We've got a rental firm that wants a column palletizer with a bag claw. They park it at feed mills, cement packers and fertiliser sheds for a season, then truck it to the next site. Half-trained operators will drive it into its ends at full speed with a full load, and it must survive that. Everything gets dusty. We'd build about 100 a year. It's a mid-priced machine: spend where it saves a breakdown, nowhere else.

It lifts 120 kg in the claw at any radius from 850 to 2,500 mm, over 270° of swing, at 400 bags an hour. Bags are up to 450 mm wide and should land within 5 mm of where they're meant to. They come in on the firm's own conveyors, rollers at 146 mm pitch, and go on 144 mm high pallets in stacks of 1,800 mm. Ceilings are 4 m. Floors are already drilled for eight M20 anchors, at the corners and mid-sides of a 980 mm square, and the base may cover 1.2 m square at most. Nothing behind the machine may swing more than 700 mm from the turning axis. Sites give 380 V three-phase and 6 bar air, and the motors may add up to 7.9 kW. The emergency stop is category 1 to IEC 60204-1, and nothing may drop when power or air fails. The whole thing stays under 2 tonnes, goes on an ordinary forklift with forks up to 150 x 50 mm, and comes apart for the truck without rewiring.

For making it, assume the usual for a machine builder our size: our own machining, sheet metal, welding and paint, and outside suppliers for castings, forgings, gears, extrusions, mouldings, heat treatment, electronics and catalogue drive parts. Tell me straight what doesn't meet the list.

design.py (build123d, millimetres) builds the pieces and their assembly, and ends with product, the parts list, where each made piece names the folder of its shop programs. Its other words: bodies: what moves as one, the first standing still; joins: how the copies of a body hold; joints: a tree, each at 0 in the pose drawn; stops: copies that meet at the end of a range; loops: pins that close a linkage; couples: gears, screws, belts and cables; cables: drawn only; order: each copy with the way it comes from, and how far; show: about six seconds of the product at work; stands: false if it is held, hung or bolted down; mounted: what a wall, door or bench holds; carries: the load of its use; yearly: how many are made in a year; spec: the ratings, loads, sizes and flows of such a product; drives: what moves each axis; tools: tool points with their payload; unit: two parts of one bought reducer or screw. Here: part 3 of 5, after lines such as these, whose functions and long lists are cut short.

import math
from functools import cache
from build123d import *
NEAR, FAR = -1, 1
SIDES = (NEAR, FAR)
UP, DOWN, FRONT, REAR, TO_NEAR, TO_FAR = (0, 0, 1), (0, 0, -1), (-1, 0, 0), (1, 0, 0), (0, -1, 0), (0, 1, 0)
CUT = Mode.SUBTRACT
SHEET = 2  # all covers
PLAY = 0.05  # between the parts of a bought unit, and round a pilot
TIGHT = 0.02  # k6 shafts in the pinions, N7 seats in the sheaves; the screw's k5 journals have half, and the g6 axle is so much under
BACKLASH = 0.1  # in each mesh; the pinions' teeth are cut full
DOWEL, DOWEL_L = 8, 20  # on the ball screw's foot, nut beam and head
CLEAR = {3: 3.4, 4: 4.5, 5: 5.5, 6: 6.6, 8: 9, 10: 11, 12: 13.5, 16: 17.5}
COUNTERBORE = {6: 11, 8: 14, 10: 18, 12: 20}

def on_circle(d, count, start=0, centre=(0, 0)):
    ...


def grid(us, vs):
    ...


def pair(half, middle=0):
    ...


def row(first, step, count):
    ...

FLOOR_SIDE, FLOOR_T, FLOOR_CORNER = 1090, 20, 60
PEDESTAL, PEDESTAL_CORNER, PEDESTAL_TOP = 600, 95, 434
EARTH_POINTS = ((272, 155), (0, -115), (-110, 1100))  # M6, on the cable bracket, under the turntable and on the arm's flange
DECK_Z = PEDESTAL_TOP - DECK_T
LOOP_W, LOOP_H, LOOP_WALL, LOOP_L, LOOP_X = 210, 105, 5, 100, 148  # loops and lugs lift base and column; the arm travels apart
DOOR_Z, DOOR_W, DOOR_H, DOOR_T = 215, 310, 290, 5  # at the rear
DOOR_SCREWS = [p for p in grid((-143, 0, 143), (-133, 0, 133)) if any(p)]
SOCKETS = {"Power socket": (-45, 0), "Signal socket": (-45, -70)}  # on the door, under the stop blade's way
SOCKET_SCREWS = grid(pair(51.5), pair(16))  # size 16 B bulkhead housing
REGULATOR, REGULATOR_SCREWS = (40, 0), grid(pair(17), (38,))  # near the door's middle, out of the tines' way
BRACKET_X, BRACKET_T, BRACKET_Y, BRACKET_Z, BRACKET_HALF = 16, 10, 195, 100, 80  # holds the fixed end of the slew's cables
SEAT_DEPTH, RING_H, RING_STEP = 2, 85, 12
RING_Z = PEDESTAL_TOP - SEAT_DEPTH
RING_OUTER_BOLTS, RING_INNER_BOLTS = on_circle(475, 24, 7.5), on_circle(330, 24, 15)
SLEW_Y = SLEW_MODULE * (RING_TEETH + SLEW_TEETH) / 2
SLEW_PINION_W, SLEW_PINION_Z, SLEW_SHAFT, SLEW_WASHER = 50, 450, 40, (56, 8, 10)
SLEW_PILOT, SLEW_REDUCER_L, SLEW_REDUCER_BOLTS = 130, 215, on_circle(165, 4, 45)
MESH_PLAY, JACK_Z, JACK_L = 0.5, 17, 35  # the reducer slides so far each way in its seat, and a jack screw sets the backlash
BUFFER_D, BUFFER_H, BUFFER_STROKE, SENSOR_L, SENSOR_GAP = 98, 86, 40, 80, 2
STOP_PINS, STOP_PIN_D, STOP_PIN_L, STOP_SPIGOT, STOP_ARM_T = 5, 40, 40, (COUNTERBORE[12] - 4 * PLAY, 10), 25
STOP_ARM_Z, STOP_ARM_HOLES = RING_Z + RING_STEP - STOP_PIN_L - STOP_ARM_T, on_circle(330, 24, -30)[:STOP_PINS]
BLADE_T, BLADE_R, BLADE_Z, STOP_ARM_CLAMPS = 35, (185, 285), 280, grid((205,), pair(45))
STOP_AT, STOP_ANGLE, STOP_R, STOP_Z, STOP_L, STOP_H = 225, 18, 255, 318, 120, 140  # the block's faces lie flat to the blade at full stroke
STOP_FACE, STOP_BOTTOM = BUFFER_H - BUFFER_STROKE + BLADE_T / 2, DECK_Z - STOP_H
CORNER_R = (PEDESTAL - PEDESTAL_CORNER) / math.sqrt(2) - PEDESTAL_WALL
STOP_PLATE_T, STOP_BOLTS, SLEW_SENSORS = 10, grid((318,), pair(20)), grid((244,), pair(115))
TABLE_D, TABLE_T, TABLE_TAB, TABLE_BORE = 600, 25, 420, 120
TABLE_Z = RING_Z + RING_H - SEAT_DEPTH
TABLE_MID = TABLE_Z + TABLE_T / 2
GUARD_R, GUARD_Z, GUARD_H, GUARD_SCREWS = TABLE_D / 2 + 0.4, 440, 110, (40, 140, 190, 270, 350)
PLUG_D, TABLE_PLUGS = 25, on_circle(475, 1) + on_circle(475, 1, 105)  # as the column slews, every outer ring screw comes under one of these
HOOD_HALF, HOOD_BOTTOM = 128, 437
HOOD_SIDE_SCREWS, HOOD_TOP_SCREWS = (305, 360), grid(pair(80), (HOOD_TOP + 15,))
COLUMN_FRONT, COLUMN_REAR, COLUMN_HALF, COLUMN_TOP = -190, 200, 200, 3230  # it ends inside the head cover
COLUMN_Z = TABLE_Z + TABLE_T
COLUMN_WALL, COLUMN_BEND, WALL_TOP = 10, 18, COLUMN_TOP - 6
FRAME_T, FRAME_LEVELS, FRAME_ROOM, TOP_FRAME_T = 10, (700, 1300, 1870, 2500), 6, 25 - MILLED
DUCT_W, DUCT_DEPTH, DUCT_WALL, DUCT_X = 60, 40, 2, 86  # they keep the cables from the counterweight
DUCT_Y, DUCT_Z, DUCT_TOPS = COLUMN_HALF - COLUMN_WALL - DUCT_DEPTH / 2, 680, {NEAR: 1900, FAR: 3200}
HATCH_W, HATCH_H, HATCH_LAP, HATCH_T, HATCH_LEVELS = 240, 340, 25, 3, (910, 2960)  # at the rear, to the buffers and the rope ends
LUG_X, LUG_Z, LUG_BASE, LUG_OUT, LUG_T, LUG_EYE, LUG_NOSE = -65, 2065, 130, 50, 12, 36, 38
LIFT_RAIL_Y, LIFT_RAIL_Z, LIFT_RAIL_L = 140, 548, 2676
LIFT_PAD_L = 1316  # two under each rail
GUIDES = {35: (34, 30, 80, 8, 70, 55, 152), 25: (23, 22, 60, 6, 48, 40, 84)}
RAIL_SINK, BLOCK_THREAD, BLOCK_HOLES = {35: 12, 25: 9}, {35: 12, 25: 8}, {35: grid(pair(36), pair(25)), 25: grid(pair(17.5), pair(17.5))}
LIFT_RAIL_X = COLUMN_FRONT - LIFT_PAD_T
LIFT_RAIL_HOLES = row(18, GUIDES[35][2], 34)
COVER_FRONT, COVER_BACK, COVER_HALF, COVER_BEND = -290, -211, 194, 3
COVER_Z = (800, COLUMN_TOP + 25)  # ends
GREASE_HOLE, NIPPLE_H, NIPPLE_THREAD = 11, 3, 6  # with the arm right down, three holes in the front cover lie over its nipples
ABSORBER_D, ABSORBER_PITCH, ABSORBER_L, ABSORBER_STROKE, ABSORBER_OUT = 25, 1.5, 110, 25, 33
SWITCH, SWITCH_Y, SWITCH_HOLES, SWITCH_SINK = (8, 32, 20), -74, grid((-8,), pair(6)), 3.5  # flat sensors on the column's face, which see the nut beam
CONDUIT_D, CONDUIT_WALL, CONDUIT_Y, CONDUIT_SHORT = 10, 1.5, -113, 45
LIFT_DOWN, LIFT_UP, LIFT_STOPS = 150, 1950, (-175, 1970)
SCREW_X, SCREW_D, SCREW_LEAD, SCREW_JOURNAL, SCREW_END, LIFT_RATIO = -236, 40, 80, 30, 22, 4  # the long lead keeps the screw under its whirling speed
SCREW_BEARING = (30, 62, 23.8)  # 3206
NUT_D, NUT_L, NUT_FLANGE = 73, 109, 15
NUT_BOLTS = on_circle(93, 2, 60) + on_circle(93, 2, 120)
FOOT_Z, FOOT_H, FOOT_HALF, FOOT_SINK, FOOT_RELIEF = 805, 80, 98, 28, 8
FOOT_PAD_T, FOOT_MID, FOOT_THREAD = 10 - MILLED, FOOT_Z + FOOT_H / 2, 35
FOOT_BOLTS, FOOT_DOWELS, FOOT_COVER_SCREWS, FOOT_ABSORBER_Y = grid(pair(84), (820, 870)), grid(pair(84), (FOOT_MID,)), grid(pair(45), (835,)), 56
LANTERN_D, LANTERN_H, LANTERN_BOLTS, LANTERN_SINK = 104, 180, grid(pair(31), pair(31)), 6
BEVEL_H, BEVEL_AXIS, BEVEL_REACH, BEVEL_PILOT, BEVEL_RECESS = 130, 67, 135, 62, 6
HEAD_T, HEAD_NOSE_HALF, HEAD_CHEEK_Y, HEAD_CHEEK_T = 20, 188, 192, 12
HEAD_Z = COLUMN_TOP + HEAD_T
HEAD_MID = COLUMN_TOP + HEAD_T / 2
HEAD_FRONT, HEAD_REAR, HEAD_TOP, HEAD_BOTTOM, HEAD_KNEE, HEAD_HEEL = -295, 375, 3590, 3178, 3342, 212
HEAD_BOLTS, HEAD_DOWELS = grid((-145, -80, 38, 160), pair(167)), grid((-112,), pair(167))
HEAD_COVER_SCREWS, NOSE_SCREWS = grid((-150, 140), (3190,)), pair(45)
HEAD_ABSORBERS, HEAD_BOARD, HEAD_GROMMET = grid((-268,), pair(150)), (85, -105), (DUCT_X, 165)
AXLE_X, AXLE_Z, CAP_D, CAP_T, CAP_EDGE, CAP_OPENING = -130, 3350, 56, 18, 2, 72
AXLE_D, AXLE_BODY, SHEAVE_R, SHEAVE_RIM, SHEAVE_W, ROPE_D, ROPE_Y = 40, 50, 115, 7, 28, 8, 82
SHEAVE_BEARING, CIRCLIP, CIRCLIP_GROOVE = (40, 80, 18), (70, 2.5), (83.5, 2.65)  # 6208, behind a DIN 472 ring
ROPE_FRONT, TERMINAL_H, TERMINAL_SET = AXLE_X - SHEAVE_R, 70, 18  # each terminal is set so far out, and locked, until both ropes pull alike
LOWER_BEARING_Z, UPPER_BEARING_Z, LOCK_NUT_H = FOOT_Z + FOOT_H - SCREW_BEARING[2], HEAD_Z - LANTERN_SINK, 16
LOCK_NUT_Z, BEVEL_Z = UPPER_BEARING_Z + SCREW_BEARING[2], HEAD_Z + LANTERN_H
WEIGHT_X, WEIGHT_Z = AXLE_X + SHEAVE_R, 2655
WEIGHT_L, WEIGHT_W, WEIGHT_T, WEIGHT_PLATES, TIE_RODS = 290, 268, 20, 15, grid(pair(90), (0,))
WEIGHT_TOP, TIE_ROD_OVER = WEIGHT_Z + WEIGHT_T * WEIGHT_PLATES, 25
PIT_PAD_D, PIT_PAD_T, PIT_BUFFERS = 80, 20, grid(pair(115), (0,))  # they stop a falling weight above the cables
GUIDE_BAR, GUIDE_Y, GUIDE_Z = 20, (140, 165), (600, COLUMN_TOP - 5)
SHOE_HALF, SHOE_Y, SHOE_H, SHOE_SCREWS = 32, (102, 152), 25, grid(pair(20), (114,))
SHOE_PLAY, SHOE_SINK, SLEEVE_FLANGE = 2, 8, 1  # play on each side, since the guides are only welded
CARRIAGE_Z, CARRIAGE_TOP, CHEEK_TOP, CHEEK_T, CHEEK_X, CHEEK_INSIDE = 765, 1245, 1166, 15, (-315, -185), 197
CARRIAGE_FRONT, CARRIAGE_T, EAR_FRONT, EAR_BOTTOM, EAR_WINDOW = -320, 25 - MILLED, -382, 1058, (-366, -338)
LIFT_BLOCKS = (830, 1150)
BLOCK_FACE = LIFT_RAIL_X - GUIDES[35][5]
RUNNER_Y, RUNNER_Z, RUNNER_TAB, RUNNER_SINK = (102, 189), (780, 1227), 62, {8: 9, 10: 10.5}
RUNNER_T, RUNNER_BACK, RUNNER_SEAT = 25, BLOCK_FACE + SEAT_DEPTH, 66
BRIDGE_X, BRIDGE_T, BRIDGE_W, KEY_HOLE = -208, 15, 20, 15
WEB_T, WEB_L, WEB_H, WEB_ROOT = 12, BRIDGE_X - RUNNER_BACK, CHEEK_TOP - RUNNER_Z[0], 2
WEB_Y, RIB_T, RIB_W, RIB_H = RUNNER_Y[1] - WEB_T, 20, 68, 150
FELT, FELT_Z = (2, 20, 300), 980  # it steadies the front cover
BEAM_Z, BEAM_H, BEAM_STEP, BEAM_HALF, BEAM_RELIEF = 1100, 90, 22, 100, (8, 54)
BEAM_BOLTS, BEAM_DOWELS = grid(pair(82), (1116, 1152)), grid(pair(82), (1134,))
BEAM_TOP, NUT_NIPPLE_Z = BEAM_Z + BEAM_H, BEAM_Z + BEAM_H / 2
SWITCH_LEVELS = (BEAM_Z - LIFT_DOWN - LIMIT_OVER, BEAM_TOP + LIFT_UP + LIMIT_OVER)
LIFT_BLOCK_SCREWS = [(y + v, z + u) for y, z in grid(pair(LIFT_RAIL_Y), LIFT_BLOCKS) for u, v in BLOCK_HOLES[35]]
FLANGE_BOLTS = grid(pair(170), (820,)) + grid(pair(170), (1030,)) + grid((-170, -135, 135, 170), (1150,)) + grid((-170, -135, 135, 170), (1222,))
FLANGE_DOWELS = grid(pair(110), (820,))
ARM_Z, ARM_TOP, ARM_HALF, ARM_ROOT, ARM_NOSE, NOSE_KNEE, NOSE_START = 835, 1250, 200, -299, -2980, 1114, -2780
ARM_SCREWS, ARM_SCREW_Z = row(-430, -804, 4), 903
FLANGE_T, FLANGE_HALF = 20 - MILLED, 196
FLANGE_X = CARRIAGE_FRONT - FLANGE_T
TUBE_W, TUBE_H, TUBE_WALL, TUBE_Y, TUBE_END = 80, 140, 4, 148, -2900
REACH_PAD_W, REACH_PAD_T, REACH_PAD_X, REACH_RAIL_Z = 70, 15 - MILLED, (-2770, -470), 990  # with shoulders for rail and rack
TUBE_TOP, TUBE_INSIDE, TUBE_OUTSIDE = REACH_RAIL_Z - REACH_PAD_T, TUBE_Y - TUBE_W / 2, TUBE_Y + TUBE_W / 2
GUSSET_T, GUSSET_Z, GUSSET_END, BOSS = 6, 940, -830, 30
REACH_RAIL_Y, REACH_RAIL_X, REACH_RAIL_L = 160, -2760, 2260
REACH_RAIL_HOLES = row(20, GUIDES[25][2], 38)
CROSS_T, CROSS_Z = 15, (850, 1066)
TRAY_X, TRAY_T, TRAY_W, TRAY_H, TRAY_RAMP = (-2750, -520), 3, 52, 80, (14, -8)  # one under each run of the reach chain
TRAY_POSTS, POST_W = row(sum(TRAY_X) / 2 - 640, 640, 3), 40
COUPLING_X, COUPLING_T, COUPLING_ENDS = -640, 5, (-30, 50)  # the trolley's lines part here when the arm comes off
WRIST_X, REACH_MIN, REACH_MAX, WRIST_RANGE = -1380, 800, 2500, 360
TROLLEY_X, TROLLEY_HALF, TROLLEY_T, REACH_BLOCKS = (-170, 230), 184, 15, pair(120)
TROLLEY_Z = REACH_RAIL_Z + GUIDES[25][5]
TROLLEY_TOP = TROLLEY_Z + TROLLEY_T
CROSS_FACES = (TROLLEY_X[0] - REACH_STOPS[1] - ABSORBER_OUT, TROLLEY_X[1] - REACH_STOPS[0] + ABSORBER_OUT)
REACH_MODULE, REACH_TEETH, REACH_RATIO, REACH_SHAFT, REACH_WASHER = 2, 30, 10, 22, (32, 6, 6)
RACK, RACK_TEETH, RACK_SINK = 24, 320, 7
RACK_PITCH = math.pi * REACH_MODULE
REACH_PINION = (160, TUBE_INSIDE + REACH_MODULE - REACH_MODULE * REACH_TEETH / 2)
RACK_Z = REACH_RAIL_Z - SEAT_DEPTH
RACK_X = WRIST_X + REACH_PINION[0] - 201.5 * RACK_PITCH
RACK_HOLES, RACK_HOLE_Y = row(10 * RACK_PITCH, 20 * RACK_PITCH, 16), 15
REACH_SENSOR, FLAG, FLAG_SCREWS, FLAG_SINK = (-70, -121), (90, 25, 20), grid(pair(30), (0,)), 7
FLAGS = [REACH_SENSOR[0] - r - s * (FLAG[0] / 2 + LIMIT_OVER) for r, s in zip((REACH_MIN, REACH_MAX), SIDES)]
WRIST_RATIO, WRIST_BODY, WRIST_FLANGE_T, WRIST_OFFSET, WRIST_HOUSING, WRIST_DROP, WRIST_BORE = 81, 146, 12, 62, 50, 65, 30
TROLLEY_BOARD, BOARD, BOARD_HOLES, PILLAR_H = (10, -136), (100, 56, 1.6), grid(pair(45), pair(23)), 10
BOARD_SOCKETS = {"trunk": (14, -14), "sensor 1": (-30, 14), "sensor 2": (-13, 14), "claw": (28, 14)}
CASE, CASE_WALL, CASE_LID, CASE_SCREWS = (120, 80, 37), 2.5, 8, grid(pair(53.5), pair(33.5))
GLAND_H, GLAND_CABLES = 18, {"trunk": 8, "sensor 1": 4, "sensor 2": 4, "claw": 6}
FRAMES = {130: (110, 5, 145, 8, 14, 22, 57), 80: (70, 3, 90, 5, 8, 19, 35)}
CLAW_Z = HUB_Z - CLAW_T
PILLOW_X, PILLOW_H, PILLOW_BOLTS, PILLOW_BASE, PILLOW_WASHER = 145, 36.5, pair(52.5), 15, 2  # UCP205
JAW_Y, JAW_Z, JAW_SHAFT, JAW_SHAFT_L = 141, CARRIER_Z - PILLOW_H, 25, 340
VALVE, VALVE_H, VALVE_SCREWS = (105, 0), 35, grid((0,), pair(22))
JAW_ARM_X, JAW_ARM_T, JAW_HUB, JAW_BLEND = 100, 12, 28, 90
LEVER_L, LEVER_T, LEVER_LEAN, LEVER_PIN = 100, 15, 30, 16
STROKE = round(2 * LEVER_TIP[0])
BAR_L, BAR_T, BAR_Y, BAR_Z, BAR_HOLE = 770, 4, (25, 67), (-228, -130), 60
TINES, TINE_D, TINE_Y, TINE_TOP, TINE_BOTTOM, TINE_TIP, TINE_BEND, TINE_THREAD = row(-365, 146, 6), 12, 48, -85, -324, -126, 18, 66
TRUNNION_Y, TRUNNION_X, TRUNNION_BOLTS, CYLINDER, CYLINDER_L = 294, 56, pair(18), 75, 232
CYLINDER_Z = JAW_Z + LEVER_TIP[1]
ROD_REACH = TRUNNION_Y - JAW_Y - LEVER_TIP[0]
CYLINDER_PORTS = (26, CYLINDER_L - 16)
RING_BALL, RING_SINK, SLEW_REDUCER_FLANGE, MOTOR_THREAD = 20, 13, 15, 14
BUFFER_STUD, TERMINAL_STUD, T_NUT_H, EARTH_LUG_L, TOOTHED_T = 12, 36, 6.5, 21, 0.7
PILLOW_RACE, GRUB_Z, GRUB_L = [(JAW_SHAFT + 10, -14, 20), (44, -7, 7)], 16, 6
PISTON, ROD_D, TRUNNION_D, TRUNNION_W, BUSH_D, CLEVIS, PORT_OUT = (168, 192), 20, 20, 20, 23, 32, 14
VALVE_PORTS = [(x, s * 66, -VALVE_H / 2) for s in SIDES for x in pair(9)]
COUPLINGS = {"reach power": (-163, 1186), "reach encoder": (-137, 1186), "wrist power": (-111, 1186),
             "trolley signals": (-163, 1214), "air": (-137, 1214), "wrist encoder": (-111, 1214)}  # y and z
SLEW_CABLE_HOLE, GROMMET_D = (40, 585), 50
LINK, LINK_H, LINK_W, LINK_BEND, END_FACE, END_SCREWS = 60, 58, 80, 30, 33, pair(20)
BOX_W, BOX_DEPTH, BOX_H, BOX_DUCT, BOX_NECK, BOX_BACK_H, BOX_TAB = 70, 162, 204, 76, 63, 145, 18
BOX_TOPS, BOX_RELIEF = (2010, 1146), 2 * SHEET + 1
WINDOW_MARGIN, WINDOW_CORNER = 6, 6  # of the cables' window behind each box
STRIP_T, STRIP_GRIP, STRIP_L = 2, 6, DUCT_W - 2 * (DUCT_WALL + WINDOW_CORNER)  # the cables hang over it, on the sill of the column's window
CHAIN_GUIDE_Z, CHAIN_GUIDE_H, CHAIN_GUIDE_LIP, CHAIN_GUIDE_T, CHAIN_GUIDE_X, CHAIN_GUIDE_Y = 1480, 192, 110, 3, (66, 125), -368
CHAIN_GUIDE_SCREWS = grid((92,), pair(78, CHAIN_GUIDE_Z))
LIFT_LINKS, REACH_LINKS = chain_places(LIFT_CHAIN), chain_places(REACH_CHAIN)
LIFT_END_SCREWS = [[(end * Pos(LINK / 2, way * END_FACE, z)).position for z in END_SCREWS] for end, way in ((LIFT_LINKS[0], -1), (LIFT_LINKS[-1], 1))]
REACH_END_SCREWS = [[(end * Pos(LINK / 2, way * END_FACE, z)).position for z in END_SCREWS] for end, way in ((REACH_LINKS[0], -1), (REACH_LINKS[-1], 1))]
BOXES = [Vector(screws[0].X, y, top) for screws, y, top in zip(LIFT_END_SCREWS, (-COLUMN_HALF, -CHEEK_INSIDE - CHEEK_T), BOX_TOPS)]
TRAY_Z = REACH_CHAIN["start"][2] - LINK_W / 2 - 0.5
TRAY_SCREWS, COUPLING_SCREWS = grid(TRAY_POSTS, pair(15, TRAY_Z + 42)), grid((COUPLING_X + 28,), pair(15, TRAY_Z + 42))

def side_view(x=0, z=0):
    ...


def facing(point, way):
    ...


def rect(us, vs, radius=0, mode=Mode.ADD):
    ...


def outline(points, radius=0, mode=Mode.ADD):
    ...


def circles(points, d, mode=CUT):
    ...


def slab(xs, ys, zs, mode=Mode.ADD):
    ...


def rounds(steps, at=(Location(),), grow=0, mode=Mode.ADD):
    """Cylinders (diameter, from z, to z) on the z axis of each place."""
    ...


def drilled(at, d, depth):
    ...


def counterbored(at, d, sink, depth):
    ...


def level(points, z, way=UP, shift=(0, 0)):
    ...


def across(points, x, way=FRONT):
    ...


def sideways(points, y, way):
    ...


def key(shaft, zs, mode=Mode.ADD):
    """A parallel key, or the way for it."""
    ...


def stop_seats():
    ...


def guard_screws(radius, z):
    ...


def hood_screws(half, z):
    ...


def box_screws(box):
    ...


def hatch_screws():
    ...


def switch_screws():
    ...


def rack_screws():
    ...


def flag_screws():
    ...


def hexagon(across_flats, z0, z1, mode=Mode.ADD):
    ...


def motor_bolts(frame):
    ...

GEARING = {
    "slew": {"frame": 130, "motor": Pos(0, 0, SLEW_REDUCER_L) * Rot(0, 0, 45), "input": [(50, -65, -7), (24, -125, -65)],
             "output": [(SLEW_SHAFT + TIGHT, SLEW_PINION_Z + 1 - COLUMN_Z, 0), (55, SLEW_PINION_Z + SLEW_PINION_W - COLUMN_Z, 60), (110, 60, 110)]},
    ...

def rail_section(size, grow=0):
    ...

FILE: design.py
@cache
def make_rail(size, length, holes):
    with BuildPart() as p:
        with BuildSketch(Plane.YZ):
            outline(rail_section(size))
        extrude(amount=length)
        counterbored(level(grid(holes, (0,)), GUIDES[size][1]), GUIDES[size][3], RAIL_SINK[size], GUIDES[size][1])
    return p.part


def block_holes(size):
    return level(BLOCK_HOLES[size], GUIDES[size][5]), GUIDES[size][3], BLOCK_THREAD[size]


def block_ports(size):
    """For a grease nipple: the two sides of one end cap, and the face of the other. Those not used stay plugged."""
    wide, high, long = GUIDES[size][4:]
    return [facing((long / 2 - 6, s * (wide / 2 - 2), 0.6 * high), (0, s, 0)) for s in SIDES] + [facing((-long / 2, 0, high - 9), FRONT)]


@cache
def make_block(size):
    wide, high, long = GUIDES[size][4:]
    with BuildPart() as p:
        slab(pair(0.36 * long), pair(wide / 2), (0.14 * high, high))
        slab(pair(long / 2), pair(wide / 2 - 2), (0.14 * high, high - 3))  # returns and wipers
        drilled(block_ports(size), 6, NIPPLE_THREAD + 1)
        with BuildSketch(Plane.YZ):
            outline(rail_section(size, PLAY))
        extrude(amount=long, both=True, mode=CUT)
        drilled(*block_holes(size))
    return p.part


@cache
def make_grease_nipple():
    with BuildPart() as p:
        hexagon(7, 0, NIPPLE_H)
        rounds([(6, -NIPPLE_THREAD, 0)])
    return p.part


@cache
def make_rack():
    """Module 2, along x; the teeth point to -y and their tips lie at y = 0."""
    slope, depth = math.tan(math.radians(20)), 2.25 * REACH_MODULE
    land = RACK_PITCH / 4 - REACH_MODULE * slope - BACKLASH / 2
    tooth = [(-land - depth * slope, depth), (-land, 0), (land, 0), (land + depth * slope, depth)]
    length = RACK_TEETH * RACK_PITCH
    with BuildPart() as p:
        with BuildSketch():
            outline([(0, RACK), (0, depth)] + [(x + u, v) for x in row(RACK_PITCH / 2, RACK_PITCH, RACK_TEETH) for u, v in tooth] + [(length, depth), (length, RACK)])
        extrude(amount=RACK)
        counterbored(level(grid(RACK_HOLES, (RACK_HOLE_Y,)), RACK), 6, RACK_SINK, RACK)
    return p.part


@cache
def make_ball_screw():
    """With machined ends; z = 0 is the upper bearing's shoulder."""
    foot, bevel, nut = LOWER_BEARING_Z - UPPER_BEARING_Z, BEVEL_Z - UPPER_BEARING_Z, SCREW_BEARING[2] + LOCK_NUT_H + 2
    with BuildPart() as p:
        rounds([(SCREW_JOURNAL + TIGHT / 2, foot, SCREW_BEARING[2] - 1), (SCREW_D, foot + SCREW_BEARING[2], 0)])
        rounds([(SCREW_JOURNAL, 0, nut), (SCREW_JOURNAL - 3, nut, bevel - 10), (SCREW_END, nut, bevel + 100)])
        key(SCREW_END, (bevel + 20, bevel + 90))
    return p.part


@cache
def make_ball_nut():
    with BuildPart() as p:
        with BuildSketch():
            Circle(57)
            Rectangle(NUT_D + 2, 120, mode=Mode.INTERSECT)
            circles(NUT_BOLTS, CLEAR[10])
        extrude(amount=NUT_FLANGE)
        rounds([(NUT_D - PLAY, NUT_FLANGE - NUT_L, 0)])
        Hole(SCREW_D / 2 + PLAY)
        drilled(across([(0, NUT_NIPPLE_Z - BEAM_TOP)], -NUT_D / 2), 4, NUT_D / 2)  # grease bore
    return p.part


@cache
def make_lock_nut():
    with BuildPart() as p:
        rounds([(48, 0, LOCK_NUT_H)])
        Hole(SCREW_JOURNAL / 2)
        with PolarLocations(24, 4):
            Box(4, 5, 4 * LOCK_NUT_H, mode=CUT)
    return p.part


@cache
def make_bearing_ring(size, inner):
    """The inner ring is drawn with its balls."""
    bore, outside, width = size
    pitch, ball = (bore + outside) / 2, 0.14 * (outside - bore)
    with BuildPart() as p:
        rounds([(pitch - ball if inner else outside, 0, width)])
        Hole(bore / 2 if inner else (pitch + ball) / 2)
        with Locations((0, 0, width / 2)):
            Torus(pitch / 2, ball + (0 if inner else PLAY / 2), mode=Mode.ADD if inner else CUT)
    return p.part


@cache
def make_circlip():
    with BuildPart() as p:
        with BuildSketch():
            Circle(CIRCLIP_GROOVE[0] / 2 - PLAY)
            Circle(CIRCLIP[0] / 2, mode=CUT)
            rect((0, CIRCLIP_GROOVE[0]), pair(8), mode=CUT)
            circles(on_circle(75.5, 1, 18) + on_circle(75.5, 1, -18), 3)
        extrude(amount=CIRCLIP[1])
    return p.part


@cache
def make_buffer():
    foot, nose = 64, 50
    with BuildPart() as p:
        with BuildSketch(Plane.XZ):
            with BuildLine():
                Polyline((foot / 2, 0), (0, 0), (0, BUFFER_H), (nose / 2, BUFFER_H))
                ThreePointArc((nose / 2, BUFFER_H), (BUFFER_D / 2, 0.46 * BUFFER_H), (foot / 2, 0))
            make_face()
        revolve(axis=Axis.Z)
        rounds([(12, 1 - BUFFER_STUD, 0)])
    return p.part


ABSORBER_ROD = [(8, -30, ABSORBER_STROKE), (14, -36, -30), (22, ABSORBER_STROKE, ABSORBER_OUT)]


@cache
def make_shock_absorber():
    """The rod comes out of the nose, z = 0, and a spring inside returns it."""
    with BuildPart() as p:
        rounds([(ABSORBER_D, 10 - ABSORBER_L, 0), (22, -ABSORBER_L, 0)])
        rounds([(8 + 2 * PLAY, -30, 0), (14 + 2 * PLAY, -36 - ABSORBER_STROKE, -30)], mode=CUT)
    return p.part


@cache
def make_absorber_rod():
    with BuildPart() as p:
        rounds(ABSORBER_ROD)
    return p.part


@cache
def make_absorber_nut():
    with BuildPart() as p:
        hexagon(32, 0, 8)
        Hole(ABSORBER_D / 2)
    return p.part


@cache
def make_lift_sensor():
    """It lies on x = 0 and looks to -x; its lead leaves toward -y."""
    with BuildPart() as p:
        slab((-SWITCH[0], 0), pair(SWITCH[1] / 2), pair(SWITCH[2] / 2))
        rounds([(6, -SWITCH_SINK, 0), (CLEAR[3], -SWITCH[0], 0)], across(SWITCH_HOLES, -SWITCH[0]), mode=CUT)
    return p.part


@cache
def make_coupling():
    """A keyed plug in its bulkhead socket."""
    with BuildPart() as p:
        rounds([(14, COUPLING_ENDS[0], 0), (16, -10, 0), (21, 0, 32), (15, 32, COUPLING_ENDS[1])])
        hexagon(21, 0, 5)
    return p.part


@cache
def make_shoe_sleeve():
    """It takes the screw's preload off the plastic."""
    with BuildPart() as p:
        rounds([(CLEAR[8] - 2 * PLAY, SHOE_SINK - SHOE_H, 0), (COUNTERBORE[8] - 1, 0, SLEEVE_FLANGE)])
        Hole(CLEAR[6] / 2)
    return p.part


@cache
def make_felt():
    with BuildPart() as p:
        slab((0, FELT[0]), pair(FELT[1] / 2), pair(FELT[2] / 2))
    return p.part


@cache
def make_table_plug():
    with BuildPart() as p:
        rounds([(PLUG_D + 5, 0, 1.5), (PLUG_D + 0.3, -10, 0)])
        drilled([Pos(0, 0, -10) * Rot(180, 0, 0)], PLUG_D - 3, 10)
    return p.part


@cache
def make_sensor():
    """It looks to -z from z = 0."""
    with BuildPart() as p:
        rounds([(12, 0, SENSOR_L - 10), (10, 0, SENSOR_L)])
    return p.part


@cache
def make_rope_terminal():
    with BuildPart() as p:
        rounds([(12, -TERMINAL_STUD, 0), (16, 0, TERMINAL_H)])
        hexagon(19, 0, 10)
    return p.part


@cache
def make_earth_lug():
    with BuildPart() as p:
        with BuildSketch():
            Circle(6)
            rect((0, EARTH_LUG_L), pair(3))
            Circle(3.2, mode=CUT)
        extrude(amount=1)
        rounds([(5.5, -9, 0)], [facing((EARTH_LUG_L, 0, 2.75), REAR)])
    return p.part


@cache
def make_toothed_washer():
    with BuildPart() as p:
        with BuildSketch():
            Circle(4.4)
            with PolarLocations(4.5, 12):
                Rectangle(2, 1.4)
            Circle(3.2, mode=CUT)
        extrude(amount=TOOTHED_T)
    return p.part


@cache
def make_edge_strip():
    """The origin is on the middle of the edge that it grips."""
    with BuildPart() as p:
        with BuildSketch(Plane.YZ) as s:
            rect(pair(COLUMN_WALL / 2 + STRIP_T), (-STRIP_GRIP, STRIP_T))
            fillet(s.vertices().group_by(Axis.Y)[-1], STRIP_T)
            rect(pair(COLUMN_WALL / 2), (-STRIP_GRIP, 0), mode=CUT)
        extrude(amount=STRIP_L / 2, both=True)
    return p.part


@cache
def make_grommet(hole, wall, lines, lip=True):
    """Split, and closed round its cables, whose pull and twist it takes. It is pressed into its hole."""
    with BuildPart() as p:
        rounds([(hole + 8, -3, 0), (hole + 0.4, 0, wall)] + [(hole + 6, wall, wall + 2)] * lip)
        for x, y, d in lines:
            drilled([Pos(x, y, wall + 2)], d + 0.2, wall + 5)
    return p.part


def case_shell(high, hollow):
    """The base or the lid of a board's case, with a post in each corner."""
    with BuildPart() as p:
        with BuildSketch():
            RectangleRounded(*CASE[:2], 6)
        extrude(amount=high)
        slab(pair(CASE[0] / 2 - CASE_WALL), pair(CASE[1] / 2 - CASE_WALL), hollow, CUT)
        for x, y in CASE_SCREWS:
            slab(pair(4.2, x), pair(4.2, y), (0, high))
    return p.part


@cache
def make_board_case():
    with BuildPart() as p:
        add(case_shell(CASE[2], (CASE_WALL, CASE[2])))
        drilled(level(CASE_SCREWS, CASE[2]), 4, 10)
        drilled(level(BOARD_HOLES, CASE_WALL), CLEAR[3], CASE_WALL)
    return p.part


@cache
def make_case_lid():
    # The gasket isn't drawn, nor the plug in the gland that a board doesn't use
    with BuildPart() as p:
        add(case_shell(CASE_LID, (0, CASE_LID - CASE_WALL)))
        drilled(level(CASE_SCREWS, CASE_LID), CLEAR[4], CASE_LID)
        for name, d in GLAND_CABLES.items():
            seat = [Pos(*BOARD_SOCKETS[name], CASE_LID)]
            rounds([(d + 11, 0, 4), (d + 7, 4, 7), (d + 10, 7, GLAND_H)], seat)
            rounds([(d + 0.2, -CASE_LID, GLAND_H)], seat, mode=CUT)
    return p.part


@cache
def make_socket():
    with BuildPart() as p:
        with BuildSketch():
            RectangleRounded(113, 43, 4)
            circles(SOCKET_SCREWS, CLEAR[4])
        extrude(amount=4)
        slab(pair(46.5), pair(21.5), (0, 29))
        slab(pair(43), pair(18), (20, 29), CUT)
        slab(pair(39), pair(16), (-20, 0))
        slab(pair(35), (21.5, 28), (12, 22))  # locking lever
    return p.part


@cache
def make_regulator():
    with BuildPart() as p:
        with BuildSketch():
            rect(pair(26), (-25, 48), 3)
            circles(REGULATOR_SCREWS, CLEAR[5])
        extrude(amount=3)
        slab(pair(26), pair(25), (0, 62))
        rounds([(44, -115, 0), (36, 0, 30)], [facing((0, 0, 36), TO_FAR)])  # bowl and knob
        rounds([(40, 62, 76), (16, -22, 0)])  # gauge and outlet
        rounds([(14, 26, 46)], [facing((0, 0, 36), REAR)])  # inlet
    return p.part


@cache
def make_pillar():
    with BuildPart() as p:
        hexagon(5.5, 0, PILLAR_H)
        rounds([(3, -6, 0)])
        drilled([Pos(0, 0, PILLAR_H)], 3, 7)
    return p.part


@cache
def make_valve():
    with BuildPart() as p:
        slab(pair(20), pair(30), (-VALVE_H, 0))
        slab(pair(17), pair(56), (4 - VALVE_H, -4))  # coils
        rounds([(13, -12, 0)], [facing(q, (0, q[1], 0)) for q in VALVE_PORTS] + [facing((-30, 0, 10 - VALVE_H), FRONT)])
        drilled(level(VALVE_SCREWS, 0), CLEAR[4], VALVE_H)
    return p.part


@cache
def make_t_nut():
    with BuildPart() as p:
        slab(pair(7), pair(11), (-T_NUT_H, 0))
        Hole(4)
    return p.part


@cache
def make_pillow_block():
    """The shaft lies along z and the base faces +y."""
    with BuildPart() as p:
        rounds([(68, -12, 12)])
        slab(pair(70), (PILLOW_H - PILLOW_BASE, PILLOW_H), pair(19))
        with BuildSketch():
            outline([(-33, -8), (33, -8), (42, PILLOW_H - PILLOW_BASE), (-42, PILLOW_H - PILLOW_BASE)])
        extrude(amount=10, both=True)
        rounds(PILLOW_RACE, grow=PLAY, mode=CUT)
        with BuildSketch(Plane.XZ.offset(-PILLOW_H)):
            with Locations(*grid(PILLOW_BOLTS, (0,))):
                SlotOverall(19, 13)
        extrude(amount=PILLOW_BASE, mode=CUT)
    return p.part


def grub_seats(radius):
    return [Rot(0, 0, a) * facing((radius, 0, GRUB_Z), REAR) for a in pair(60, -90)]


@cache
def make_pillow_ring():
    with BuildPart() as p:
        rounds(PILLOW_RACE)
        Hole(JAW_SHAFT / 2 + PLAY / 5)
        drilled(grub_seats(JAW_SHAFT / 2 + GRUB_L), 6, GRUB_L + 2)
    return p.part


@cache
def make_cylinder():
    """The trunnions lie along x at z = 0, and the rod comes out toward -z."""
    half = TRUNNION_X - TRUNNION_W / 2 - 0.5
    with BuildPart() as p:
        slab(pair(half), pair(CYLINDER / 2 - 3), pair(10))
        for z0, z1, side, corner in ((10, 46, CYLINDER, 6), (46, CYLINDER_L - 36, CYLINDER - 5, 12), (CYLINDER_L - 36, CYLINDER_L, CYLINDER, 6)):
            with BuildSketch(Plane.XY.offset(z0)):
                RectangleRounded(side, side, corner)
            extrude(amount=z1 - z0)
        rounds([(45, -22, 0)])
        rounds([(24, -22, 0)], [facing((-CYLINDER / 2 - 22, 0, CYLINDER_L - 18), FRONT)])  # end lock: it keeps the jaw shut until air opens it
        for x, y in grid(pair(28), pair(28)):  # screws of the rear cap
            rounds([(13, -3, 0), (8, -12, 0)], [Pos(x, y, CYLINDER_L)], mode=CUT)
        rounds([(TRUNNION_D, -half - TRUNNION_W, half + TRUNNION_W)], [facing((0, 0, 0), REAR)])
        rounds([(16, -PORT_OUT, 0)], [facing((CYLINDER / 2 + PORT_OUT, 0, z), REAR) for z in (CYLINDER_PORTS[0] + 12, CYLINDER_PORTS[1])])
        slab((CYLINDER / 2 - 3, CYLINDER / 2 + 4), (14, 22), (PISTON[0] - 5, PISTON[1]))  # reed switch: jaw shut
        rounds([(63 + 2 * PLAY, PISTON[0] - STROKE, PISTON[1]), (ROD_D + 2 * PLAY, -22, PISTON[0])], mode=CUT)
    return p.part


@cache
def make_piston_rod():
    with BuildPart() as p:
        rounds([(63, *PISTON), (ROD_D, 2 * CLEVIS - ROD_REACH, PISTON[0])])
        slab(pair(CLEVIS / 2), pair(CLEVIS / 2), (-ROD_REACH - 19, 2 * CLEVIS - ROD_REACH))
        hexagon(24, 2 * CLEVIS - ROD_REACH, 2 * CLEVIS + 8 - ROD_REACH)
        slab(pair(LEVER_T / 2 + 0.5), pair(CLEVIS), pair(CLEVIS, -ROD_REACH), CUT)
        drilled([facing((CLEVIS / 2, 0, -ROD_REACH), REAR)], LEVER_PIN, CLEVIS)
    return p.part


@cache
def make_clevis_pin():
    with BuildPart() as p:
        rounds([(22, 0, 4), (LEVER_PIN - PLAY, -CLEVIS - 0.2, 0), (12, -CLEVIS - 5, 0), (LEVER_PIN - PLAY, -CLEVIS - 5, -CLEVIS - 1.55)])
    return p.part


@cache
def make_trunnion_bush():
    with BuildPart() as p:
        rounds([(BUSH_D + PLAY, -TRUNNION_W / 2, TRUNNION_W / 2)])
        Hole(TRUNNION_D / 2 + PLAY / 2)
    return p.part


def end_holes(way):
    return sideways(grid((LINK / 2,), END_SCREWS), way * END_FACE, (0, way, 0)), 5, 8


@cache
def make_chain_link(eyes=True, pins=True):
    """From its eyes at the origin to its pins at x = LINK. The chain's two ends lack one or the other, and have a tapped bar."""
    r, w, gap, pin = LINK_H / 2, LINK_W / 2, 0.3, 16
    with BuildPart() as p:
        for s in SIDES:
            with BuildSketch(Plane.XY.offset(s * w)):  # outer plate
                rect((0 if eyes else 12, LINK - 12), pair(r))
                if eyes:
                    Circle(r)
                if pins:
                    circles([(LINK, 0)], LINK_H + 1)
            extrude(amount=-s * (5 - gap))
            with BuildSketch(Plane.XY.offset(s * (w - 5))):  # inner plate
                rect((12, LINK if pins else LINK - 12), pair(r))
                if pins:
                    circles([(LINK, 0)], LINK_H, Mode.ADD)
                if eyes:
                    circles([(0, 0)], LINK_H + 1)
            extrude(amount=-s * 5)
            slab(pair(12, LINK / 2), (s * (r - 4), s * r), pair(w))  # cross bar
            if pins:
                rounds([(pin, s * (w - 5), s * (w - 2))], [Pos(LINK, 0, 0)])
            if eyes:
                rounds([(pin + gap, s * (w - 5), s * (w - 2 + gap))], mode=CUT)
        if eyes != pins:
            way = 1 if eyes else -1
            slab(pair(12, LINK / 2), (way * (r - 4), way * END_FACE), pair(w - 10))
            drilled(*end_holes(way))
    return p.part


# ---------------------------------------------------------------- where everything stands, by body

HOME = [Location()]
SLEW_SEAT, BEVEL_SEAT = Pos(0, SLEW_Y, COLUMN_Z), Pos(SCREW_X, 0, BEVEL_Z)
TROLLEY = Pos(WRIST_X, 0, 0)
REACH_SEAT, WRIST_SEAT = TROLLEY * Pos(*REACH_PINION, TROLLEY_TOP), TROLLEY * Pos(0, 0, TROLLEY_TOP)
SEATS = {"slew": SLEW_SEAT, "lift": BEVEL_SEAT, "reach": REACH_SEAT, "wrist": WRIST_SEAT}
MOTORS = {axis: seat * GEARING[axis]["motor"] for axis, seat in SEATS.items()}
DOOR = Plane((PEDESTAL / 2, 0, DOOR_Z), x_dir=TO_FAR, z_dir=REAR).location
DOOR_FACE = DOOR * Pos(0, 0, DOOR_T)
STOP, BLADE = Rot(0, 0, STOP_AT), Rot(0, 0, STOP_AT - 180)
STOP_BLOCK, STOP_PLATE_Z = STOP * Pos(CORNER_R, 0, STOP_BOTTOM), STOP_BOTTOM - STOP_PLATE_T
SLEW_SENSOR_Z, REACH_SENSOR_Z = BLADE_Z - SENSOR_GAP, REACH_RAIL_Z + FLAG[2] + SENSOR_GAP
CLAMP = Plane((BRACKET_X + BRACKET_T, BRACKET_Y, BRACKET_Z), x_dir=TO_FAR, z_dir=FRONT).location
SLIP_RING_SEAT = WRIST_SEAT * Pos(0, 0, WRIST_HOUSING)
WEIGHT = Pos(WEIGHT_X, 0, 0)
SHEAVES = {s: facing((AXLE_X, s * ROPE_Y, AXLE_Z), (0, s, 0)) for s in SIDES}
SHOES = [WEIGHT * Pos(0, 0, z) * Rot(0, flip, turn) for z, flip in ((WEIGHT_Z, 180), (WEIGHT_TOP, 0)) for turn in (0, 180)]
HALVES = {NEAR: TROLLEY * Rot(0, 0, 180), FAR: TROLLEY}  # the claw's far half is turned about the wrist for the near one
JAWS = {s: half * Pos(0, JAW_Y, JAW_Z) for s, half in HALVES.items()}
CYLINDERS = {s: TROLLEY * Plane((0, s * TRUNNION_Y, CYLINDER_Z), x_dir=REAR, z_dir=(0, s, 0)).location for s in SIDES}
VALVE_SEAT = TROLLEY * Pos(*VALVE, CLAW_Z)
SIDE_NAMES = {NEAR: "near", FAR: "far"}
EARTH_PIECES = ("Earth lug", "Toothed washer", "Earth screw")


def on(place, places):
    return [place * q for q in places]


def each(parents, places):
    return [place * q for place in parents for q in places]


def upright(x, y, z):
    return Plane((x, y, z), x_dir=UP, z_dir=FRONT).location


def motor_screws(axis):
    frame = GEARING[axis]["frame"]
    return on(MOTORS[axis], level(motor_bolts(frame), FRAMES[frame][4]))


def board(seat):
    return {name: on(seat, places) for name, places in {
        "Board case": HOME,
        "Board pillar": level(BOARD_HOLES, CASE_WALL),
        "Junction board": [Pos(0, 0, CASE_WALL + PILLAR_H)],
        "Board screw": level(BOARD_HOLES, CASE_WALL + PILLAR_H + BOARD[2]),
        "Case lid": [Pos(0, 0, CASE[2])],
        "Lid screw": level(CASE_SCREWS, CASE[2] + CASE_LID),
    }.items()}


def earth(k):
    return {name: [EARTH_SEATS[k] * Pos(0, 0, z)] for name, z in zip(EARTH_PIECES, (0, 1, 1 + TOOTHED_T))}


def rope_ends(x, z):
    return {"Rope terminal": level(grid((x,), pair(ROPE_Y)), z + TERMINAL_SET), "Terminal nut": level(grid((x,), pair(ROPE_Y)), z)}


def chain_box(box, end_screws):
    return {"Chain box back": [Pos(box)], "Chain box front": [Pos(box)], "Box screw": sideways(box_screws(box), box.Y - SHEET, TO_NEAR),
            "Chain screw": [facing(s + Vector(SHEET, 0, 0), REAR) for s in end_screws]}


def pillows(side):
    return [JAWS[side] * Plane((s * PILLOW_X, 0, 0), x_dir=(0, s, 0), z_dir=(s, 0, 0)).location for s in SIDES]


def jaw(side):
    return {name: on(JAWS[side], places) for name, places in {
        "Jaw shaft": [Rot(0, 90, 0)],
        "Jaw lever": HOME,
        "Jaw arm": [Pos(x, 0, 0) for x in pair(JAW_ARM_X)],
        "Jaw bar": [Pos(0, BAR_Y[0], BAR_Z[0])],
        "Tine": [Pos(x, TINE_Y, TINE_TOP) for x in TINES],
        "Tine guide": level(grid(TINES, (TINE_Y,)), BAR_Z[0], DOWN) + level(grid(TINES, (TINE_Y,)), BAR_Z[0] + BAR_T),
        "Inner tine nut": level(grid(TINES, (TINE_Y,)), BAR_Z[1] - BAR_T, DOWN),
        "Upper tine nut": level(grid(TINES, (TINE_Y,)), BAR_Z[1]),
    }.items()} | {"Pillow ring": pillows(side), "Set screw": each(pillows(side), grub_seats(JAW_SHAFT / 2 + GRUB_L))}


HEAD_BOARD_SEAT, TROLLEY_BOARD_SEAT = Pos(*HEAD_BOARD, HEAD_Z), TROLLEY * Pos(*TROLLEY_BOARD, TROLLEY_TOP)
LOWER_BEARING, UPPER_BEARING = Pos(SCREW_X, 0, LOWER_BEARING_Z), Pos(SCREW_X, 0, UPPER_BEARING_Z)
LIFT_RAILS = [upright(LIFT_RAIL_X, s * LIFT_RAIL_Y, LIFT_RAIL_Z) for s in SIDES]
REACH_RAILS = [Pos(REACH_RAIL_X, s * REACH_RAIL_Y, REACH_RAIL_Z) for s in SIDES]
LIFT_SLIDES = [upright(LIFT_RAIL_X, y, z) for y, z in grid(pair(LIFT_RAIL_Y), LIFT_BLOCKS)]
REACH_SLIDES = [TROLLEY * Pos(x, y, REACH_RAIL_Z) for y in pair(REACH_RAIL_Y) for x in REACH_BLOCKS]
EARTH_SEATS = [Plane(q, x_dir=lug, z_dir=out).location for q, lug, out in (
    ((BRACKET_X + BRACKET_T, *EARTH_POINTS[0]), UP, REAR), ((*EARTH_POINTS[1], TABLE_Z), TO_FAR, DOWN), ((FLANGE_X, *EARTH_POINTS[2]), TO_NEAR, FRONT))]
FOOT_NOSE = BEAM_Z + LIFT_STOPS[0] - ABSORBER_OUT
# Each shock absorber: the body that carries it, its nose, and how far behind the nose its lock nut lies
ABSORBERS = [*[("column", q, FOOT_NOSE - FOOT_Z) for q in level(grid((SCREW_X,), pair(FOOT_ABSORBER_Y)), FOOT_NOSE)],
             *[("column", q, HEAD_T) for q in level(HEAD_ABSORBERS, COLUMN_TOP, DOWN)],
             *[("arm", facing((x, 0, TROLLEY_Z + TROLLEY_T / 2), out), CROSS_T) for x, out in zip(CROSS_FACES, (REAR, FRONT))]]
COUPLING_SEATS = {line: facing((COUPLING_X + COUPLING_T, *q), REAR) for line, q in COUPLINGS.items()}


def absorbers(body):
    mine = [(nose, back) for owner, nose, back in ABSORBERS if owner == body]
    return {"Shock absorber": [nose for nose, _ in mine], "Absorber nut": [nose * Pos(0, 0, -back) * Rot(180, 0, 0) for nose, back in mine]}

BODIES = {
    "base": {
        "Floor plate": HOME,
        "Pedestal wall": [Rot(0, 0, a) * Pos(0, -PEDESTAL / 2, FLOOR_T) for a in (180, 270, 0)],
        "Pedestal rear wall": [Rot(0, 0, 90) * Pos(0, -PEDESTAL / 2, FLOOR_T)],
        "Pedestal top": [Pos(0, 0, DECK_Z)],
        "Fork loop": [Pos(x, y, FLOOR_T + LOOP_H / 2) for x, y in grid(pair(LOOP_X), pair((PEDESTAL + LOOP_W) / 2))],
        "Service door": [DOOR],
        "Door screw": on(DOOR_FACE, level(DOOR_SCREWS, 0)),
        **{name: [DOOR_FACE * Pos(*q)] for name, q in SOCKETS.items()},
        "Socket screw": each([DOOR_FACE * Pos(*q) for q in SOCKETS.values()], level(SOCKET_SCREWS, 4)),
        "Filter-regulator": [DOOR_FACE * Pos(*REGULATOR)],
        "Regulator screw": on(DOOR_FACE, level(REGULATOR_SCREWS, 3, shift=REGULATOR)),
        "Slewing ring outer": [Pos(0, 0, RING_Z)],
        "Outer ring screw": level(RING_OUTER_BOLTS, RING_Z + RING_H - RING_STEP - RING_SINK),
        **earth(0),
        "Cable bracket": [Pos(BRACKET_X, BRACKET_Y, BRACKET_Z)],
        "Bracket grommet": [CLAMP],
        "Stop block": [STOP_BLOCK],
        "Sensor plate": [STOP_BLOCK * Pos(0, 0, -STOP_PLATE_T)],
        "Stop screw": on(STOP, level(STOP_BOLTS, STOP_PLATE_Z, DOWN)),
        "Buffer": on(STOP_BLOCK, stop_seats()),
        "Sensor": on(STOP, level(SLEW_SENSORS, SLEW_SENSOR_Z, DOWN)),
        "Sensor nut": on(STOP, level(SLEW_SENSORS, STOP_PLATE_Z, DOWN)),
    },
    "column": {
        "Slewing ring inner": [Pos(0, 0, RING_Z)],
        "Inner ring screw": level(RING_INNER_BOLTS[STOP_PINS:], RING_Z + RING_STEP + RING_SINK, DOWN),
        "Turntable": [Pos(0, 0, TABLE_Z)],
        **earth(1),
        "Turntable grommet": [Pos(0, 0, TABLE_Z)],
        "Table plug": level(TABLE_PLUGS, COLUMN_Z),
        "Stop pin": level(RING_INNER_BOLTS[:STOP_PINS], STOP_ARM_Z + STOP_ARM_T),
        "Stop arm": [BLADE * Pos(0, 0, STOP_ARM_Z)],
        "Stop blade": [BLADE * Pos(BLADE_R[0], 0, BLADE_Z)],
        "Stop pin screw": level(RING_INNER_BOLTS[:STOP_PINS], STOP_ARM_Z, DOWN),
        "Guard band": [Pos(0, 0, GUARD_Z)],
        "Guard screw": guard_screws(GUARD_R + SHEET, TABLE_MID),
        "Slew reducer": [SLEW_SEAT],
        "Slew reducer screw": on(SLEW_SEAT, level(SLEW_REDUCER_BOLTS, SLEW_REDUCER_FLANGE)),
        "Jack screw": [facing((0, SLEW_Y + (SLEW_PILOT - PLAY) / 2 + JACK_L, TABLE_Z + JACK_Z), TO_FAR)],
        "Jack nut": [facing((0, TABLE_TAB, TABLE_Z + JACK_Z), TO_FAR)],
        "Slew motor": [MOTORS["slew"]],
        "Slew motor screw": motor_screws("slew"),
        "Drive cover": [Pos(0, COLUMN_HALF, HOOD_BOTTOM)],
        "Drive cover side": [Pos(x, COLUMN_HALF, HOOD_BOTTOM) for x in pair(HOOD_HALF + SHEET / 2)],
        "Drive cover screw": hood_screws(HOOD_HALF + SHEET, TABLE_MID) + sideways(HOOD_TOP_SCREWS, COLUMN_HALF + SHEET, TO_FAR),
        "Near column half": [Pos(0, 0, COLUMN_Z)],
        "Far column half": [Pos(0, 0, COLUMN_Z)],
        "Column grommet": [side_view().location * Pos(*SLEW_CABLE_HOLE, -COLUMN_HALF)],
        "Edge strip": [Pos(DUCT_X, COLUMN_WALL / 2 - COLUMN_HALF, BOX_TOPS[0] - BOX_DUCT + WINDOW_MARGIN)],
        "Diaphragm": [Pos(0, 0, z) for z in FRAME_LEVELS],
        "Top frame": [Pos(0, 0, COLUMN_TOP - TOP_FRAME_T)],
        "Weight guide": [Pos(WEIGHT_X, y, GUIDE_Z[0]) for y in pair(sum(GUIDE_Y) / 2)],
        **{f"{SIDE_NAMES[s].title()} duct": [Pos(DUCT_X, s * DUCT_Y, DUCT_Z)] for s in SIDES},
        "Buffer pad": level(PIT_BUFFERS, COLUMN_Z),
        "Buffer": level(PIT_BUFFERS, COLUMN_Z + PIT_PAD_T),
        "Hatch": [Pos(COLUMN_REAR, 0, z) for z in HATCH_LEVELS],
        "Hatch screw": across(hatch_screws(), COLUMN_REAR + HATCH_T, REAR),
        "Sensor conduit": [Pos(COLUMN_FRONT - CONDUIT_D / 2, CONDUIT_Y, SWITCH_LEVELS[0] + CONDUIT_SHORT)],
        "Lift sensor": [Pos(COLUMN_FRONT, SWITCH_Y, z) for z in SWITCH_LEVELS],
        "Lift sensor screw": across(switch_screws(), COLUMN_FRONT - SWITCH[0] + SWITCH_SINK),
        "Lift rail pad": [Plane((COLUMN_FRONT, s * LIFT_RAIL_Y, z), x_dir=(0, 0, s), z_dir=FRONT).location
                          for z in pair((LIFT_RAIL_L - LIFT_PAD_L) / 2, LIFT_RAIL_Z + LIFT_RAIL_L / 2) for s in SIDES],
        "Foot pad": [Plane((COLUMN_FRONT, 0, FOOT_MID), x_dir=TO_NEAR, z_dir=FRONT).location],
        "Lifting lug": [Pos(LUG_X, s * COLUMN_HALF, LUG_Z) * Rot(0, 0, 90 - 90 * s) for s in SIDES],
        "Lift rail": LIFT_RAILS,
        "Lift rail screw": each(LIFT_RAILS, level(grid(LIFT_RAIL_HOLES, (0,)), GUIDES[35][1] - RAIL_SINK[35])),
        "Screw foot": [Pos(SCREW_X, 0, FOOT_Z)],
        "Foot screw": across(FOOT_BOLTS, COVER_FRONT + SHEET + FOOT_SINK),
        "Foot dowel": across(FOOT_DOWELS, COLUMN_FRONT - FOOT_PAD_T + DOWEL_L / 2),
        "Screw bearing outer": [LOWER_BEARING, UPPER_BEARING],
        **absorbers("column"),
        "Front cover": [Pos(COVER_FRONT, 0, COVER_Z[0])],
        "Front cover screw": across(FOOT_COVER_SCREWS + grid(NOSE_SCREWS, (HEAD_MID,)), COVER_FRONT),
        "Head plate": [Pos(0, 0, COLUMN_TOP)],
        "Head cheek": [Pos(AXLE_X, s * (HEAD_CHEEK_Y - HEAD_CHEEK_T / 2), HEAD_Z) for s in SIDES],
        "Head screw": level(HEAD_BOLTS, HEAD_Z),
        "Head dowel": level(HEAD_DOWELS, COLUMN_TOP - DOWEL_L / 2),
        "Head grommet": [Pos(*HEAD_GROMMET, HEAD_Z) * Rot(180, 0, 0)],
        "Lantern": [Pos(SCREW_X, 0, HEAD_Z)],
        "Lantern screw": level(LANTERN_BOLTS, COLUMN_TOP, DOWN, (SCREW_X, 0)),
        "Lift gearbox": [BEVEL_SEAT],
        "Lift gearbox screw": on(BEVEL_SEAT, level(LANTERN_BOLTS, BEVEL_H)),
        "Lift motor": [MOTORS["lift"]],
        "Lift motor screw": motor_screws("lift"),
        "Sheave axle": [facing((AXLE_X, 0, AXLE_Z), TO_FAR)],
        "Sheave bearing inner": each(SHEAVES.values(), [Pos(0, 0, -SHEAVE_BEARING[2] / 2)]),
        "Axle spacer": each(SHEAVES.values(), [Pos(0, 0, SHEAVE_BEARING[2] / 2)]),
        "Axle cap": each(SHEAVES.values(), [Pos(0, 0, HEAD_CHEEK_Y - ROPE_Y)]),
        "Axle screw": each(SHEAVES.values(), [Pos(0, 0, HEAD_CHEEK_Y - ROPE_Y + CAP_T)]),
        "Head cover": [Pos(0, 0, HEAD_BOTTOM)],
        "Head cover side": [Pos(0, y, HEAD_BOTTOM) for y in pair(COLUMN_HALF + SHEET / 2)],
        "Head cover screw": [q for s in SIDES for q in sideways(HEAD_COVER_SCREWS, s * (COLUMN_HALF + SHEET), (0, s, 0))],
        "Chain guide": [Pos(CHAIN_GUIDE_X[1], -COLUMN_HALF, CHAIN_GUIDE_Z)],
        "Chain guide screw": sideways(CHAIN_GUIDE_SCREWS, -COLUMN_HALF - CHAIN_GUIDE_T, TO_NEAR),
        "Chain fixed end": LIFT_LINKS[:1],
    } | board(HEAD_BOARD_SEAT) | chain_box(BOXES[0], LIFT_END_SCREWS[0]),
    "slew pinion": {
        "Slew reducer output": [SLEW_SEAT],
        "Slew pinion": [Pos(0, SLEW_Y, SLEW_PINION_Z)],
        "Slew washer": level([(0, SLEW_Y)], SLEW_PINION_Z, DOWN),
        "Slew pinion screw": level([(0, SLEW_Y)], SLEW_PINION_Z - SLEW_WASHER[1], DOWN),
    },
    "ball screw": {
        "Ball screw": [UPPER_BEARING],
        "Screw bearing inner": [LOWER_BEARING, UPPER_BEARING],
        "Lock nut": [Pos(SCREW_X, 0, LOCK_NUT_Z)],
        "Lift gearbox output": [BEVEL_SEAT],
    },
    **{f"{SIDE_NAMES[s]} sheave": {"Sheave": [q], "Sheave bearing outer": [q * Pos(0, 0, -SHEAVE_BEARING[2] / 2)],
                                   "Circlip": [q * Pos(0, 0, SHEAVE_BEARING[2] / 2)]} for s, q in SHEAVES.items()},
    "counterweight": {
        "Weight plate": [WEIGHT * Pos(0, 0, z) for z in row(WEIGHT_Z + WEIGHT_T, WEIGHT_T, WEIGHT_PLATES - 2)],
        "Weight base plate": [WEIGHT * Pos(0, 0, WEIGHT_Z)],
        "Weight end plate": [WEIGHT * Pos(0, 0, WEIGHT_TOP - WEIGHT_T)],
        "Tie rod": on(WEIGHT, level(TIE_RODS, WEIGHT_TOP + TIE_ROD_OVER)),
        "Tie rod nut": on(WEIGHT, level(TIE_RODS, WEIGHT_TOP)),
        "Weight shoe": each(SHOES, [Pos(0, SHOE_Y[0], 0)]),
        "Shoe sleeve": each(SHOES, level(SHOE_SCREWS, SHOE_H - SHOE_SINK)),
        "Shoe screw": each(SHOES, level(SHOE_SCREWS, SHOE_H - SHOE_SINK + SLEEVE_FLANGE)),
        **rope_ends(WEIGHT_X, WEIGHT_TOP),
    },
    "arm": {
        "Lift block": LIFT_SLIDES,
        "Grease nipple": [q * block_ports(35)[k] for q, k in zip(LIFT_SLIDES, (2, 0, 2, 1))] + across([(0, NUT_NIPPLE_Z)], BLOCK_FACE - BEAM_STEP + NIPPLE_H),
        "Lift block screw": across(LIFT_BLOCK_SCREWS, RUNNER_BACK - RUNNER_T + RUNNER_SINK[8]),
        "Near runner": [Pos(RUNNER_BACK, 0, CARRIAGE_Z)],
        "Far runner": [Pos(RUNNER_BACK, 0, CARRIAGE_Z)],
        "Carriage web": [Plane((RUNNER_BACK, s * WEB_Y, CHEEK_TOP - WEB_H / 2), x_dir=REAR, z_dir=(0, s, 0)).location for s in SIDES],
        "Carriage rib": [Pos(RUNNER_BACK, y, sum(LIFT_BLOCKS) / 2) for y in pair(WEB_Y - RIB_W / 2)],
        "Felt strip": [Pos(RUNNER_BACK - RUNNER_T, y, FELT_Z) * Rot(0, 0, 180) for y in pair(LIFT_RAIL_Y)]
        + [Pos(RUNNER_BACK + WEB_L / 2, s * RUNNER_Y[1], FELT_Z) * Rot(0, 0, 90 * s) for s in SIDES],
        "Carriage bridge": [Pos(BRIDGE_X + BRIDGE_T / 2, y, RUNNER_Z[0]) for y in pair(CHEEK_INSIDE - BRIDGE_W / 2)],
        "Near cheek": [Pos(CHEEK_X[0], -CHEEK_INSIDE - CHEEK_T / 2, CARRIAGE_Z)],
        "Far cheek": [Pos(CHEEK_X[0], CHEEK_INSIDE + CHEEK_T / 2, CARRIAGE_Z)],
        "Carriage plate": [Pos(CARRIAGE_FRONT, 0, CARRIAGE_Z)],
        "Nut beam": [Pos(SCREW_X, 0, BEAM_Z)],
        "Nut beam screw": across(BEAM_BOLTS, RUNNER_BACK - RUNNER_T + RUNNER_SINK[10]),
        "Beam dowel": across(BEAM_DOWELS, BLOCK_FACE + DOWEL_L / 2),
        "Ball nut": [Pos(SCREW_X, 0, BEAM_TOP)],
        "Ball nut screw": level(NUT_BOLTS, BEAM_TOP + NUT_FLANGE, shift=(SCREW_X, 0)),
        **rope_ends(ROPE_FRONT, BEAM_TOP),
        "Arm flange": [Pos(FLANGE_X, 0, CARRIAGE_Z)],
        "Arm screw": across(FLANGE_BOLTS, FLANGE_X),
        "Arm dowel": across(FLANGE_DOWELS, CARRIAGE_FRONT + FLANGE_T),
        **earth(2),
        "Arm tube": [Pos(TUBE_END, y, TUBE_TOP - TUBE_H / 2) for y in pair(TUBE_Y)],
        "Arm gusset": [Pos(FLANGE_X, y, GUSSET_Z) for y in pair(TUBE_OUTSIDE + GUSSET_T / 2)],
        "Near reach pad": [Pos(REACH_PAD_X[0], -TUBE_INSIDE - REACH_PAD_W / 2, TUBE_TOP)],
        "Far reach pad": [Pos(REACH_PAD_X[0], TUBE_INSIDE + REACH_PAD_W / 2, TUBE_TOP)],
        "Cross plate": [Pos(x + s * CROSS_T / 2, 0, CROSS_Z[0]) for x, s in zip(CROSS_FACES, SIDES)],
        **absorbers("arm"),
        "Cover boss": [facing((x, s * TUBE_OUTSIDE, ARM_SCREW_Z), (0, s, 0)) for s in SIDES for x in ARM_SCREWS],
        "Tray post": [Pos(x, y, GUSSET_Z) for y in pair(TUBE_OUTSIDE + GUSSET_T / 2) for x in TRAY_POSTS],
        "Chain tray": [Pos(sum(TRAY_X) / 2, s * TUBE_OUTSIDE, TRAY_Z) * Rot(0, 0, 90 + 90 * s) for s in SIDES],
        "Tray screw": [q for s in SIDES for q in sideways(TRAY_SCREWS, s * (TUBE_OUTSIDE - TRAY_T), (0, -s, 0))],
        "Coupling bracket": [Pos(COUPLING_X, TRAY_T - TUBE_OUTSIDE, TRAY_Z)],
        "Coupling screw": sideways(COUPLING_SCREWS, -TUBE_OUTSIDE, TO_NEAR),
        "Power coupling": [q for line, q in COUPLING_SEATS.items() if "power" in line],
        "Signal coupling": [q for line, q in COUPLING_SEATS.items() if "encoder" in line or "signals" in line],
        "Air coupling": [COUPLING_SEATS["air"]],
        "Reach rail": REACH_RAILS,
        "Reach rail screw": each(REACH_RAILS, level(grid(REACH_RAIL_HOLES, (0,)), GUIDES[25][1] - RAIL_SINK[25])),
        "Rack": [Pos(RACK_X, TUBE_INSIDE, RACK_Z)],
        "Rack screw": level(rack_screws(), RACK_Z + RACK - RACK_SINK),
        "Limit flag": [Pos(x, REACH_SENSOR[1], REACH_RAIL_Z) for x in FLAGS],
        "Flag screw": level(flag_screws(), REACH_RAIL_Z + FLAG[2] - FLAG_SINK),
        "Arm cover": [Pos(ARM_ROOT, 0, ARM_Z)],
        "Near arm side": [Pos(ARM_ROOT, -ARM_HALF - SHEET / 2, ARM_Z)],
        "Far arm side": [Pos(ARM_ROOT, ARM_HALF + SHEET / 2, ARM_Z)],
        "Arm cover screw": [facing((x, s * (ARM_HALF + SHEET), ARM_SCREW_Z), (0, s, 0)) for s in SIDES for x in ARM_SCREWS],
        "Chain moving end": LIFT_LINKS[-1:],
        "Chain fixed end": REACH_LINKS[:1],
        "Tray chain screw": [facing(s - Vector(0, TRAY_T, 0), TO_NEAR) for s in REACH_END_SCREWS[0]],
    } | chain_box(BOXES[1], LIFT_END_SCREWS[1]),
